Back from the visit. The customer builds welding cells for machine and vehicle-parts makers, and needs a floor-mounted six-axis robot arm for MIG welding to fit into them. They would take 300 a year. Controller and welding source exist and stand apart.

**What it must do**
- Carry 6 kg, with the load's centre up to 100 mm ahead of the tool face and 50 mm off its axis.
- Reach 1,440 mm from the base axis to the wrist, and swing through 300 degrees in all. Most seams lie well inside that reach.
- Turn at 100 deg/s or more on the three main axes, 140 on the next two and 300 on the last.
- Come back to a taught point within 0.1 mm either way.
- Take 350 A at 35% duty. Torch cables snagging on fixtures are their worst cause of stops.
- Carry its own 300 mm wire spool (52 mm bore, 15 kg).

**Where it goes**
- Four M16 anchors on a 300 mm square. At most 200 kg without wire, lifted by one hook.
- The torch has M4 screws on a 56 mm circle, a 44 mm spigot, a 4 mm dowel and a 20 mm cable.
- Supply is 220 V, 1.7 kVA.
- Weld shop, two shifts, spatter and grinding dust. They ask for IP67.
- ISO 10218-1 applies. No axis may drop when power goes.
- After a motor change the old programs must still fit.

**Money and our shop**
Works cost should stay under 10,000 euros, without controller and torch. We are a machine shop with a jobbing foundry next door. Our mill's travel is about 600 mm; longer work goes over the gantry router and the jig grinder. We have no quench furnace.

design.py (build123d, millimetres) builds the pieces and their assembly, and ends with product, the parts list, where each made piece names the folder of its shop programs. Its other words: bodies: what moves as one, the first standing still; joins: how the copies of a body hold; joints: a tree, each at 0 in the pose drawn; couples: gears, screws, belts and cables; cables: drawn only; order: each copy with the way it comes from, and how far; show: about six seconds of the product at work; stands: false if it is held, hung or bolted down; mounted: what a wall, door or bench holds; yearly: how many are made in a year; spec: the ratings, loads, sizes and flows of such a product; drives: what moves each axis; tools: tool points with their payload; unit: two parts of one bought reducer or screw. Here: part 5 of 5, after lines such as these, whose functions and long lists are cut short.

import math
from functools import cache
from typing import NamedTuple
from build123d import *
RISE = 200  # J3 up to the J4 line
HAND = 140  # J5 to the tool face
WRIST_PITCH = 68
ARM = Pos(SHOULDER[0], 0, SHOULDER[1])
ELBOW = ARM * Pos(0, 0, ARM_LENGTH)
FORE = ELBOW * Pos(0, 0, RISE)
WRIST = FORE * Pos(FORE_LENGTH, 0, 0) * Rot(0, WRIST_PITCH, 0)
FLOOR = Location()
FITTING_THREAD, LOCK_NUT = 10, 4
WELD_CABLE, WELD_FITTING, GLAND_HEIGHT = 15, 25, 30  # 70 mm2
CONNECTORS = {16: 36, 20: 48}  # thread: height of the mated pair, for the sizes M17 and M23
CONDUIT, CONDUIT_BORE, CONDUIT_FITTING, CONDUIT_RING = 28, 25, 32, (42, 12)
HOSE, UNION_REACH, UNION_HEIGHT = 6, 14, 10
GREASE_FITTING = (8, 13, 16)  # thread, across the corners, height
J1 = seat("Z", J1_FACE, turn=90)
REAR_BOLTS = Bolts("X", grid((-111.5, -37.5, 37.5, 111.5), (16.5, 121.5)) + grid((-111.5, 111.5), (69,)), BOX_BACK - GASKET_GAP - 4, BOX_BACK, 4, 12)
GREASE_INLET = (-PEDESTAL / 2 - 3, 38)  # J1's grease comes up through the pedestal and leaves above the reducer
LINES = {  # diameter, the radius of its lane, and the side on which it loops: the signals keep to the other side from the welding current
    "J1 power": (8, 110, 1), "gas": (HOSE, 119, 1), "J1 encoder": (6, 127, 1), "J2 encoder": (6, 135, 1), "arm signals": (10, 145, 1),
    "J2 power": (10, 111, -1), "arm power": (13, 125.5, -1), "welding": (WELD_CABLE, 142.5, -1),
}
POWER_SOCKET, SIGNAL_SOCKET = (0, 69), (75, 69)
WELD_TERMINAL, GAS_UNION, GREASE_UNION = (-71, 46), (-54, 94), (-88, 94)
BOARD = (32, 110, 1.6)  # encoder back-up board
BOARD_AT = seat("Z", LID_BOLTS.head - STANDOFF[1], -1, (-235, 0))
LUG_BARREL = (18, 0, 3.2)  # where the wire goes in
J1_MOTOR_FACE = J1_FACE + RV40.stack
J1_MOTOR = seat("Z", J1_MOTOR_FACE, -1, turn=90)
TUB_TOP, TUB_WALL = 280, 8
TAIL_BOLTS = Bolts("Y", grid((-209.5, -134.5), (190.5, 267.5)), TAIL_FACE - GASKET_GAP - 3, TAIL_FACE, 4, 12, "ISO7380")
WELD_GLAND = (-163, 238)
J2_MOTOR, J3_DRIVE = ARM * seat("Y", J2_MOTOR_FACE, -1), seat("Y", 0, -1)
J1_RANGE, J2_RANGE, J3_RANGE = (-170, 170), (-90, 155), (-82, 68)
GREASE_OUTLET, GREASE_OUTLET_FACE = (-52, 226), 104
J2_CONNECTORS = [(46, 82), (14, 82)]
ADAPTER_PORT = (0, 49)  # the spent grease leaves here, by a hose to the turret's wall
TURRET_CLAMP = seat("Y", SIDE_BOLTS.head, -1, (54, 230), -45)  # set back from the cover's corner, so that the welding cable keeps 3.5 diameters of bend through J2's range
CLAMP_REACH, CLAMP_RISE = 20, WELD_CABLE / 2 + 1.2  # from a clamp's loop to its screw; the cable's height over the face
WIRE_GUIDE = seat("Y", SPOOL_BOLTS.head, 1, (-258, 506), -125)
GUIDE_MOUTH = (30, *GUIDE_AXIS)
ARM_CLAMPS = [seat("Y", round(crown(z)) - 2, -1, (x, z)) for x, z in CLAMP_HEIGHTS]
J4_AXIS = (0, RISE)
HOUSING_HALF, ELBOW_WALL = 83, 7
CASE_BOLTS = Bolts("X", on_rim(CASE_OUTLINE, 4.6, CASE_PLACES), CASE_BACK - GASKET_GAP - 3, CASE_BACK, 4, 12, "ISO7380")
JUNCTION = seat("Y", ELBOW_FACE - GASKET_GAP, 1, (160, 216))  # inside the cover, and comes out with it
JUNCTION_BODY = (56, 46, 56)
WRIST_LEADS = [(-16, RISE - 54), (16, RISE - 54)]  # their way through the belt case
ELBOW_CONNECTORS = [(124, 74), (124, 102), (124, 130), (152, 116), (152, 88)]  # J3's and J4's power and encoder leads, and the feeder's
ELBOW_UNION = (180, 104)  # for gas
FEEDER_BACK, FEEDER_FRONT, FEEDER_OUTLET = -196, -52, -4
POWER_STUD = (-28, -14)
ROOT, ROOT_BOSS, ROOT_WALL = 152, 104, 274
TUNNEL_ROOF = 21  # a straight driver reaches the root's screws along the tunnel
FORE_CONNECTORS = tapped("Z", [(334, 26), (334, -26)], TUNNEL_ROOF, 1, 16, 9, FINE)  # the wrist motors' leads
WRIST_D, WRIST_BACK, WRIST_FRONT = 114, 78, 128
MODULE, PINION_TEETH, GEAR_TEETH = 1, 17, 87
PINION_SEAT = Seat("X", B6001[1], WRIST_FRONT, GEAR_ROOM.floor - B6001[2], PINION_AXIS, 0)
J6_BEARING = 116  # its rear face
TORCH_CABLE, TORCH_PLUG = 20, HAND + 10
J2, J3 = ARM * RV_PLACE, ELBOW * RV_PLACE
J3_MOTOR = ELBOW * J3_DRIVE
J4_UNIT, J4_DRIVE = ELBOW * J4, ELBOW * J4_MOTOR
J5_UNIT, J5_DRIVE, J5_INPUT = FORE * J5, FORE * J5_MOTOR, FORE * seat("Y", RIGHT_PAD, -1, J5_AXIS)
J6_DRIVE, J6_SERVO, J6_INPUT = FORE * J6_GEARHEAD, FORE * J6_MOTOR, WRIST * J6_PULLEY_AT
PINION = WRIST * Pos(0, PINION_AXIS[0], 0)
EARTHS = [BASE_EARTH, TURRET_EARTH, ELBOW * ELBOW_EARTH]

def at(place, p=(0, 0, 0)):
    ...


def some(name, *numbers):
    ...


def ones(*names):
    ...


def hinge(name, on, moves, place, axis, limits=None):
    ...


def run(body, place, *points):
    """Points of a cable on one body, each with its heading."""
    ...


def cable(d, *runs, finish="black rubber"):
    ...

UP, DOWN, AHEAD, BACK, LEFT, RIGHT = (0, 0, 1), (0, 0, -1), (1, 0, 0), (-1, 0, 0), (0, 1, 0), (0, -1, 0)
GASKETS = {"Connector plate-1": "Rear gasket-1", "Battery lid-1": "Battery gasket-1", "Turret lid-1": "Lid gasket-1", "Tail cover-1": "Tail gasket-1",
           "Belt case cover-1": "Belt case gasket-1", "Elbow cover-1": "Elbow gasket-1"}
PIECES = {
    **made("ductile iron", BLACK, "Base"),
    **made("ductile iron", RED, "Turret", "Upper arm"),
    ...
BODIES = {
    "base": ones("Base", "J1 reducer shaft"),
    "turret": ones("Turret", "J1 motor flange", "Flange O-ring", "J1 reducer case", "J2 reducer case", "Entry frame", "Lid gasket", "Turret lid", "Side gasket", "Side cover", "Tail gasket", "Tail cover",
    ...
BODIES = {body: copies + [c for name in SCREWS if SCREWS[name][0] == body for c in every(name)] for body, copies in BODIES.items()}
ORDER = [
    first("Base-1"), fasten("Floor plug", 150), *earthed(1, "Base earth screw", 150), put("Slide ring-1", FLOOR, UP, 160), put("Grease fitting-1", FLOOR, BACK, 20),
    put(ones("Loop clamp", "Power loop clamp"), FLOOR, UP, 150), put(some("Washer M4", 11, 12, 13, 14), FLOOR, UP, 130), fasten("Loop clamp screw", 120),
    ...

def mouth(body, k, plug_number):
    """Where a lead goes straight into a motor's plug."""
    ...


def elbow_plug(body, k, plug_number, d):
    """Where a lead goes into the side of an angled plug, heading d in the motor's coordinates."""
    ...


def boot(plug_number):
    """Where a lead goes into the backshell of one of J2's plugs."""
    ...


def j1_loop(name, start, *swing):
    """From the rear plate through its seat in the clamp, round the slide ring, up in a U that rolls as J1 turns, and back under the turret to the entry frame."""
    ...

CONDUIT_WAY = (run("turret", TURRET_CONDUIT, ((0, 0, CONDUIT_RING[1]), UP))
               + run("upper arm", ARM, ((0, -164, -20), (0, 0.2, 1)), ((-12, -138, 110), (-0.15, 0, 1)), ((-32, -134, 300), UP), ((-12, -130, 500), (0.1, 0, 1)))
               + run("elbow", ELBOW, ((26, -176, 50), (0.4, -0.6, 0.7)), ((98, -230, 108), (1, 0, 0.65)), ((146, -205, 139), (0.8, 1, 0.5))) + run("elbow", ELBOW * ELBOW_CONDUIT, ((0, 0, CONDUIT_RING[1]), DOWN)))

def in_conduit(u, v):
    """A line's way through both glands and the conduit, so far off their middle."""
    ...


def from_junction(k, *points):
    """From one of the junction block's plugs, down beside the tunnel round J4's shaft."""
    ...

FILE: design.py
def into_junction(x):
    return run("elbow", ELBOW * JUNCTION, ((x, JUNCTION_BODY[1] / 2, JUNCTION_BODY[2] - 8), (0, -1, 0)))


def elbow_leads(d, k, connector, outside, end=()):
    """From the junction block to a socket in the elbow's left wall, and from that socket's plug on."""
    x, z = ELBOW_CONNECTORS[connector]
    return [cable(d, from_junction(k, ((x, 10, z), LEFT), ((x, HOUSING_HALF - FITTING_THREAD, z), LEFT))),
            cable(d, run("elbow", ELBOW, ((x, HOUSING_HALF + CONNECTORS[16], z), LEFT), *outside), end)]


JUMPER_LANE, JUMPER_BEND = 14, 26  # the jumpers pass J4 so far to each side of its axis, and dip to their plugs on this radius


def wrist_leads(side, k, *to_motor):
    """From the junction block to the belt case's cover; a plugged jumper round a slack loop and through J4 beside the torch cable; and on to the motor.
    That last lead is long enough to be plugged in before the motor goes into the forearm."""
    (y, z), socket = WRIST_LEADS[side > 0], FORE_CONNECTORS.points[side < 0]
    end, lane, loop = CASE_BOLTS.head - CONNECTORS[16], side * JUMPER_LANE, (RISE - z) / 2
    plug_end, spread = TUNNEL_ROOF - CONNECTORS[16], socket[1] - lane
    low_x, low_z = socket[0] - JUMPER_BEND, plug_end - JUMPER_BEND
    dive = math.acos(1 + low_z / 2 / JUMPER_BEND)
    reach = JUMPER_BEND * math.sin(dive)
    return [cable(6, from_junction(k, ((112, y, z), BACK), ((CASE_BOLTS.head + FITTING_THREAD, y, z), BACK))),
            cable(6, run("elbow", ELBOW, ((end, y, z), BACK), ((end - loop, (y + lane) / 2, z + loop), UP), ((end, lane, RISE), AHEAD), ((40, lane, RISE), AHEAD)),
                  run("forearm", FORE, ((low_x - 2 * reach, lane, 0), AHEAD), ((low_x - reach, lane, low_z / 2), (math.cos(dive), 0, -math.sin(dive))),
                      ((low_x, lane + spread / 2, low_z), (2 * JUMPER_BEND, spread, 0)), ((*socket, plug_end), UP))),
            cable(6, run("forearm", FORE, ((*socket, TUNNEL_ROOF + FITTING_THREAD), UP)), *to_motor)]


def earth_wire(body, k, place, *points):
    return cable(4, run(body, EARTHS[k - 1], (LUG_BARREL, (1, 0, 0.5))), run(body, place, *points), finish="green rubber")


def clamped(body, place):
    return run(body, place, ((0, -7, CLAMP_RISE), LEFT), ((0, 7, CLAMP_RISE), LEFT))


PLATE_INSIDE = REAR_BOLTS.head + 18
UNION_INSIDE = REAR_BOLTS.head + UNION_REACH


def behind(socket, u=0, v=0):
    """Where a line leaves the back of a socket, so far off its middle."""
    return PLATE_INSIDE, socket[0] + u, socket[1] + v


def j2_leads(name, k, loop, inside, outside):
    d, (x1, y1) = LINES[name][0], J2_CONNECTORS[k]
    return [cable(d, j1_loop(name, *loop), run("turret", FLOOR, *inside, ((x1, y1, TUB_TOP - FITTING_THREAD), UP))),
            cable(d, run("turret", FLOOR, ((x1, y1, TUB_TOP + CONNECTORS[20]), UP), *outside), boot(k))]


# Supply, from the welding source and the control cabinet (220 V, 1.7 kVA), both left out. The cabinet holds the fuses and the motors'
# overload trips; its two-channel stop circuit takes away drive power and lets the brakes fall:
#   six servo drives, 200 V: J1 and J3 4.2 A (13 A peak), J2 7.5 A (22 A), J4 1.6 A (5 A), J5 and J6 1.1 A (3.3 A); power socket and power lines
#     for their peaks J1 and J3 take two of its 10 A contacts a phase, and J2 three: 30 for the motors, 7 for the brakes with one return, 4 for the feeder
#   24 V 3 A for the six brakes, each on its drive's brake output; power socket and power lines
#   24 V 5 A for the feed unit and its gas valve, from the welding source; power socket, arm power, feeder lead
#   5 V 1 A and RS-485 for the six encoders, each on its drive's encoder input; signal socket, encoder lines and arm signals
#   3.6 V back-up for the encoders from the battery board, by its lead to the signal socket
#   24 V 20 mA through the torch's collision switch to a safety input; signal socket, arm signals, feeder lead, torch cable
#   welding current, 350 A at 35% in 70 mm2: welding terminal, welding cable, feeder outlet, torch cable
#   shielding gas, 3 bar: union, hose, union on the elbow, hose, the feed unit's valve, torch cable; hoses are listed as cables
#   protective earth from the power socket to the base's earth screw, by J2's and the arm's power lines to those of turret and elbow, and in each motor's lead
# Eight PUR-sheathed lines loop round J1, gripped by the loop clamps in the base and by the entry frame in the turret
# Arm power (25 cores of 0.34 to 1.5 mm2), arm signals (13 screened pairs) and the gas hose run unbroken through the conduit to the elbow.
# There the junction block parts them into plugged leads for J3, J4 and the feeder, and one hybrid lead each for J5 and J6.
CABLES = [
    cable(LINES["J1 power"][0], j1_loop("J1 power", behind(POWER_SOCKET, 8, -20), ((-138, 15, 35), (1, 0.3, -0.1))), run("turret", FLOOR, ((-92, 10, 224), (1, -0.2, 0.5))), elbow_plug("turret", 0, 0, UP)),
    cable(LINES["J1 encoder"][0], j1_loop("J1 encoder", behind(SIGNAL_SOCKET, -8, -18), ((-146, 34, 34), (1, 0, -0.2))), run("turret", FLOOR, ((-99, 2, 250), (1, -0.1, 0.2))), mouth("turret", 0, 1)),
    *j2_leads("J2 power", 0, [behind(POWER_SOCKET, 4, 8), ((-133, -13, 36), (1, -0.5, -0.3))], [((-103, 23, 242), (0.5, 1, 0.2)), ((-60, 60, 240), (1, 0.3, 0)), ((4, 70, 232), (1, 0.2, 0))], [((44, 74, 500), UP)]),
    *j2_leads("J2 encoder", 1, [behind(SIGNAL_SOCKET, 6, -18), ((-147, 39, 29), (1, 0.1, -0.1))], [((-112, 42, 246), (0.7, 0.7, 0.2)), ((-20, 80, 244), AHEAD)], [((24, 96, 440), (0.2, 0.2, 1)), ((70, 136, 540), (0.8, 0.4, 0.5))]),
    cable(LINES["arm power"][0], j1_loop("arm power", behind(POWER_SOCKET, -7, -8), ((-150, -19, 41), (1, -0.4, -0.3))), run("turret", FLOOR, ((-92, -49, 241), (1, -1, 0.2)), ((-50, -88, 241), (1, -0.8, -0.1)), ((36, -123, 238), (1, -0.1, 0.2))),
          in_conduit(5.5, 0), into_junction(-8)),
    cable(LINES["arm signals"][0], j1_loop("arm signals", behind(SIGNAL_SOCKET, 0, 0), ((-167, 46, 41), (1, -0.1, -0.4))), run("turret", FLOOR, ((-115, -34, 253), (0.7, -1, -0.1)), ((-56, -107, 231), (1, -0.9, -0.1)), ((39, -139, 236), (1, 0, 0.3))),
          in_conduit(-6.5, -2), into_junction(10)),
    cable(HOSE, j1_loop("gas", (UNION_INSIDE, *GAS_UNION), ((-194, -13, 78), (1, 1, -0.6)), ((-139, 23, 37), (1, 0.4, -0.6))), run("turret", FLOOR, ((-96, -7, 220), (1, -1, 0.1)), ((-73, -64, 210), (0.3, -1, -0.1)), ((-42, -115, 205), (1, -0.9, -0.1)), ((39, -139, 215), (1, 0, 0.3))),
          in_conduit(-2.5, 7), run("elbow", ELBOW, ((179, -61, 128), (0.2, 1, -0.3)), ((ELBOW_UNION[0], HOUSING_HALF - UNION_REACH, ELBOW_UNION[1]), LEFT))),  # gas hose
    cable(HOSE, run("elbow", ELBOW, ((ELBOW_UNION[0], HOUSING_HALF + UNION_HEIGHT, ELBOW_UNION[1]), LEFT), ((140, 176, 100), BACK), ((-10, 80, 116), (-1, -0.9, 0)), ((-66, -26, 120), (-1, -0.6, 0)))),  # and on to the feed unit's valve
    cable(CONDUIT, CONDUIT_WAY),  # the arm's conduit
    cable(WELD_CABLE, j1_loop("welding", (REAR_BOLTS.head + 26, *WELD_TERMINAL), ((-165, -40, 38), (1, 0.1, -0.3))),
          run("turret", FLOOR, ((WELD_GLAND[0], TAIL_BOLTS.head + FITTING_THREAD, WELD_GLAND[1]), RIGHT), ((WELD_GLAND[0], TAIL_BOLTS.head - GLAND_HEIGHT, WELD_GLAND[1]), RIGHT),
              ((-92, -183, 220), (1, 0, -0.25)), ((0, -182, 205), AHEAD)),
          clamped("turret", TURRET_CLAMP), run("turret", FLOOR, ((122, -232, 372), (0.05, -0.05, 1))),
          clamped("upper arm", ARM * ARM_CLAMPS[0]), run("upper arm", ARM, ((-42, -182, 300), UP)), clamped("upper arm", ARM * ARM_CLAMPS[1]),
          run("elbow", ELBOW, ((-32, -162, 60), (-0.1, 0.5, 1)), ((-30, -90, 166), (0, 0.6, 0.8)), ((POWER_STUD[0], POWER_STUD[1] - 8, RISE), LEFT))),  # welding cable
    cable(HOSE, run("base", FLOOR, ((UNION_INSIDE, *GREASE_UNION), AHEAD), ((-181, -45, 74), (1, 1, -0.6)), ((GREASE_INLET[0] - GREASE_FITTING[2], 0, GREASE_INLET[1]), AHEAD))),  # J1's grease, in
    cable(HOSE, run("turret", FLOOR, ((*ADAPTER_PORT, J1_MOTOR_FACE + GREASE_FITTING[2]), UP), ((*ADAPTER_PORT, 184), UP), ((-32, 56, 220), (-1, 0.3, 0.3)),
                    ((GREASE_OUTLET[0], GREASE_OUTLET_FACE - UNION_REACH, GREASE_OUTLET[1]), LEFT))),  # and out
    earth_wire("base", 1, FLOOR, ((-212, 40, 60), (0, -0.6, 1)), (behind(POWER_SOCKET, 8, 22), BACK)),
    earth_wire("turret", 2, FLOOR, ((-74, 50, 190), (0.6, 1, 0)), ((20, 80, 206), (1, 0, 0.3)), ((J2_CONNECTORS[0][0], J2_CONNECTORS[0][1] + 7, TUB_TOP - FITTING_THREAD), UP)),
    earth_wire("elbow", 3, ELBOW, ((142, 35, 135), (-0.1, -1, -0.1)), ((147, -72, 139), (-0.2, -1, 0.6)), (at(JUNCTION, (-20, JUNCTION_BODY[1] / 2, 40)), UP)),
    cable(5, run("base", BOARD_AT, ((0, 44, BOARD[2]), UP)), run("base", FLOOR, ((-222, 10, 104), (0.2, 1, -0.2)), (behind(SIGNAL_SOCKET, -6, 20), BACK))),  # battery lead
    *elbow_leads(7, 6, 0, [((100, 142, 78), BACK), ((32, 66, 90), (-1, -0.6, 0))], mouth("elbow", 2, 0)),  # J3 power and brake
    *elbow_leads(6, 3, 1, [((100, 142, 102), BACK), ((26, 114, 94), (-1, -0.2, -0.1))], mouth("elbow", 2, 1)),  # J3 encoder
    *elbow_leads(7, 5, 2, [], elbow_plug("elbow", 3, 0, AHEAD)),  # J4 power and brake
    *elbow_leads(6, 4, 3, [], elbow_plug("elbow", 3, 1, AHEAD)),  # J4 encoder
    *elbow_leads(7, 7, 4, [((118, 158, 90), (-1, 0, 0.2)), ((-10, 70, 128), (-1, -0.7, 0)), ((-66, -24, 138), (-1, -0.6, 0))]),  # feed motor, gas valve, collision switch
    *wrist_leads(-1, 0, run("forearm", FORE, ((334, -24, 54), (0.1, 0.2, 1)), ((366, 0, 86), (1, 0.6, 0)), ((395, 21, 89), (1, 0.3, 0))), elbow_plug("forearm", 4, 0, BACK)),  # J5
    *wrist_leads(1, 1, run("forearm", FORE, ((343, 0, 60), (0.2, -1, 0))), elbow_plug("forearm", 5, 0, DOWN)),  # J6
    cable(TORCH_CABLE, run("elbow", ELBOW, ((FEEDER_OUTLET, *J4_AXIS), AHEAD)), run("forearm", FORE, ((40, 0, 0), AHEAD), ((ROOT_WALL + 40, 0, 0), AHEAD), ((500, 0, 0), AHEAD), ((625, 0, 26), AHEAD)),
          run("wrist", WRIST, ((WRIST_BACK, 0, 0), AHEAD)), run("flange", WRIST, ((TORCH_PLUG, 0, 0), AHEAD))),  # torch cable
    cable(9, run("turret", WIRE_GUIDE, (GUIDE_MOUTH, AHEAD)), run("turret", FLOOR, ((-575, 480, 770), (-0.7, 1, 0.5)), ((-635, 640, 1100), (0.5, -0.3, 1))),
          run("elbow", ELBOW, ((-405, 150, 185), (0.7, -1, 0)), ((FEEDER_BACK, *J4_AXIS), AHEAD))),  # wire conduit, 1.85 m, sheathed: its loop stands off to the left, and keeps R120 or more through J2's and J3's ranges
]

product = {
    "name": "Six-axis arc welding robot",
    "yearly": 300,
    "pieces": PIECES,
    "bodies": BODIES,
    "joins": [*([c, "Battery lid-1", "press"] for c in some("Standoff", 1, 2, 3, 4)), ["Clinch nut-1", "Side cover-1", "press"],  # clinched: the sheet flows into their grooves
              ["Input gear seal-1", "J1 motor flange-1", "press"], ["Input gear seal-2", "Turret-1", "press"], ["Input gear seal-3", "Elbow housing-1", "press"],
              ["Rear wrist seal-1", "Wrist body-1", "press"], ["Front wrist seal-1", "Wrist nose-1", "press"], ["Chamber cap-1", "Wrist body-1", "press"],
              ["Cross shaft seal-1", "Bevel carrier-1", "press"], ["Pivot seal-1", "Forearm-1", "press"],
              ["J1 V-ring-1", "Base-1", "press"], ["J4 V-ring-1", "Guide tube-1", "press"],  # stretched on, and held by their own tension
              *([seal, cover, "glue"] for cover, seal in GASKETS.items()),
              ["Backup cell-1", "Battery board-1", "press"],  # by its holder's pegs; the pins are soldered
              ["Dowel 8-1", "J1 reducer shaft-1", "press"], ["Dowel 8-2", "J2 reducer shaft-1", "press"], ["Dowel 6-1", "J3 reducer shaft-1", "press"],
              ["Dowel 5-1", "Forearm-1", "press"], ["Dowel 3-1", "Wrist body-1", "press"],
              ["Guide tube-1", "Forearm-1", "press"], ["Tool dowel-1", "Tool flange-1", "press"], ["6812 inner ring-1", "Bevel carrier-1", "press"],
              ["6900 inner ring-2", "Pinion shaft-1", "press"], ["6001 inner ring-1", "Pinion shaft-1", "press"],
              *([inner, "Cross shaft-1", "press"] for inner in ones("6900 inner ring", "6900-2RS inner ring")),
              ["Cross pin-1", "Cross shaft-1", "press"], ["Cross pin-2", "Pinion shaft-1", "press"]],
    "joints": [
        hinge("J1", "base", "turret", J1, UP, list(J1_RANGE)),
        hinge("J2", "turret", "upper arm", J2, UP, list(J2_RANGE)),
        hinge("J3", "upper arm", "elbow", J3, UP, list(J3_RANGE)),
        hinge("J4", "elbow", "forearm", J4_UNIT, DOWN, [-150, 150]),
        hinge("J5", "forearm", "wrist", WRIST, LEFT, [-112 - WRIST_PITCH, 112 - WRIST_PITCH]),
        hinge("J6", "wrist", "flange", WRIST * Pos(J6_BEARING, 0, 0), AHEAD, [-330, 330]),  # with a through-arm torch on, the controller keeps J4 + J6 within 220 either way
        hinge("J1 rotor", "turret", "J1 rotor", J1_MOTOR, DOWN),
        hinge("J2 rotor", "turret", "J2 rotor", J2_MOTOR, DOWN),
        hinge("J3 rotor", "elbow", "J3 rotor", J3_MOTOR, DOWN),
        hinge("J4 input", "elbow", "J4 input", J4_UNIT, DOWN),
        hinge("J4 rotor", "elbow", "J4 rotor", J4_DRIVE, DOWN),
        hinge("J5 input", "forearm", "J5 input", J5_INPUT, DOWN),
        hinge("J5 rotor", "forearm", "J5 rotor", J5_DRIVE, DOWN),
        hinge("J6 pinion", "wrist", "J6 pinion", PINION * Pos(PINION_SEAT.floor, 0, 0), AHEAD),
        hinge("J6 cross shaft", "wrist", "J6 cross shaft", J6_INPUT, UP),
        hinge("J6 gearbox shaft", "forearm", "J6 gearbox shaft", J6_DRIVE, UP),
        hinge("J6 rotor", "forearm", "J6 rotor", J6_SERVO, UP),
    ],
    "couples": [
        {"follows": "J1 rotor", "drive": "J1", "ratio": -153, "between": ones("J1 input gear", "J1 reducer shaft"), "unit": True},
        {"follows": "J2 rotor", "drive": "J2", "ratio": 153, "between": ones("J2 input gear", "J2 reducer shaft"), "unit": True},
        {"follows": "J3 rotor", "drive": "J3", "ratio": -121, "between": ones("J3 input gear", "J3 reducer shaft"), "unit": True},
        {"follows": "J4 input", "drive": "J4", "ratio": -50, "between": ones("J4 wave generator", "J4 reducer output"), "unit": True},
        {"follows": "J4 rotor", "drive": "J4 input", "between": ones("J4 motor pulley", "J4 pulley"), "belt": "J4 belt-1"},
        {"follows": "J5 input", "drive": "J5", "ratio": -80, "between": ones("J5 wave generator", "J5 reducer output"), "unit": True},
        {"follows": "J5 rotor", "drive": "J5 input", "between": ones("Motor pulley", "J5 pulley"), "belt": "J5 belt-1"},
        {"follows": "J6 pinion", "drive": "J6", "ratio": -GEAR_TEETH / PINION_TEETH, "between": ones("Pinion shaft", "Gear shaft")},
        {"follows": "J6 cross shaft", "drive": "J6 pinion", "ratio": -1, "between": some("Mitre gear", 1, 2)},
        {"follows": "J6 gearbox shaft", "drive": "J6 cross shaft", "between": ["Motor pulley-2", "J6 pulley-1"], "belt": "J6 belt-1"},  # it follows J5's turn as well
        {"follows": "J6 rotor", "drive": "J6 gearbox shaft", "ratio": 5, "between": ones("J6 gearbox sun", "J6 gearbox output"), "unit": True},
    ],
    # Motor torque x ratio x efficiency, held to what the reducer or the mitre gears bear. The cycloidal reducers have their catalogue ratings,
    # which hold for 6,000 h at a mean of 15 rpm; the stretched, fully loaded arm asks more of J2, about half its peak.
    "drives": [
        {"joint": "J1", "by": ones("750 W stator", "750 W rotor"), "rated": 290, "peak": 870, "speed": 119, "brake": True},
        {"joint": "J2", "by": ones("1500 W stator", "1500 W rotor"), "rated": 412, "peak": 1029, "speed": 136, "brake": True},
        {"joint": "J3", "by": ["750 W stator-2", "750 W rotor-2"], "rated": 167, "peak": 412, "speed": 137, "brake": True},
        {"joint": "J4", "by": ones("200 W stator", "200 W rotor"), "rated": 45, "peak": 130, "speed": 160, "brake": True},
        {"joint": "J5", "by": ones("100 W stator", "100 W rotor"), "rated": 22, "peak": 43, "speed": 156, "brake": True},
        {"joint": "J6", "by": ["100 W stator-2", "100 W rotor-2"], "rated": 8, "peak": 11, "speed": 346, "brake": True, "with": "J5"},
    ],
    "tools": [{"on": "Tool flange-1", "at": at(WRIST, (HAND, 0, 0)), "payload_kg": 6}],
    "cables": CABLES,
    "order": ORDER,
    "show": [{"move": {"J1": -40, "J2": 25, "J3": 10, "J4": 25, "J5": -35, "J6": -170}, "seconds": 1.4},
             {"move": {"J1": -25, "J2": 48, "J3": 2, "J4": 20, "J5": -45, "J6": -120}, "seconds": 1},
             {"move": {"J1": 0, "J2": 41, "J3": 14, "J4": 0, "J5": -50, "J6": 0}, "seconds": 1.2, "steady": True},
             {"move": {"J1": 25, "J2": 48, "J3": 2, "J4": -20, "J5": -45, "J6": 120}, "seconds": 1.2, "steady": True},
             {"move": {"J1": 40, "J2": 20, "J3": -15, "J4": -45, "J5": -10, "J6": 170}, "seconds": 1},
             {"move": {"J1": 0, "J2": 0, "J3": 0, "J4": 0, "J5": 0, "J6": 0}, "seconds": 1.2}],
    "stands": False,
    "mounted": ["Base-1"],
    # The faces of motors, reducers, sockets, carrier and nose without an O-ring or gasket get liquid sealant, which isn't drawn
    "spec": {"grams": 178000, "volts": 220, "watts": 1700, "ip": 67, "mates": [["Tool flange-1", "PCD 56"], ["Base-1", "holes 300"]]},
}
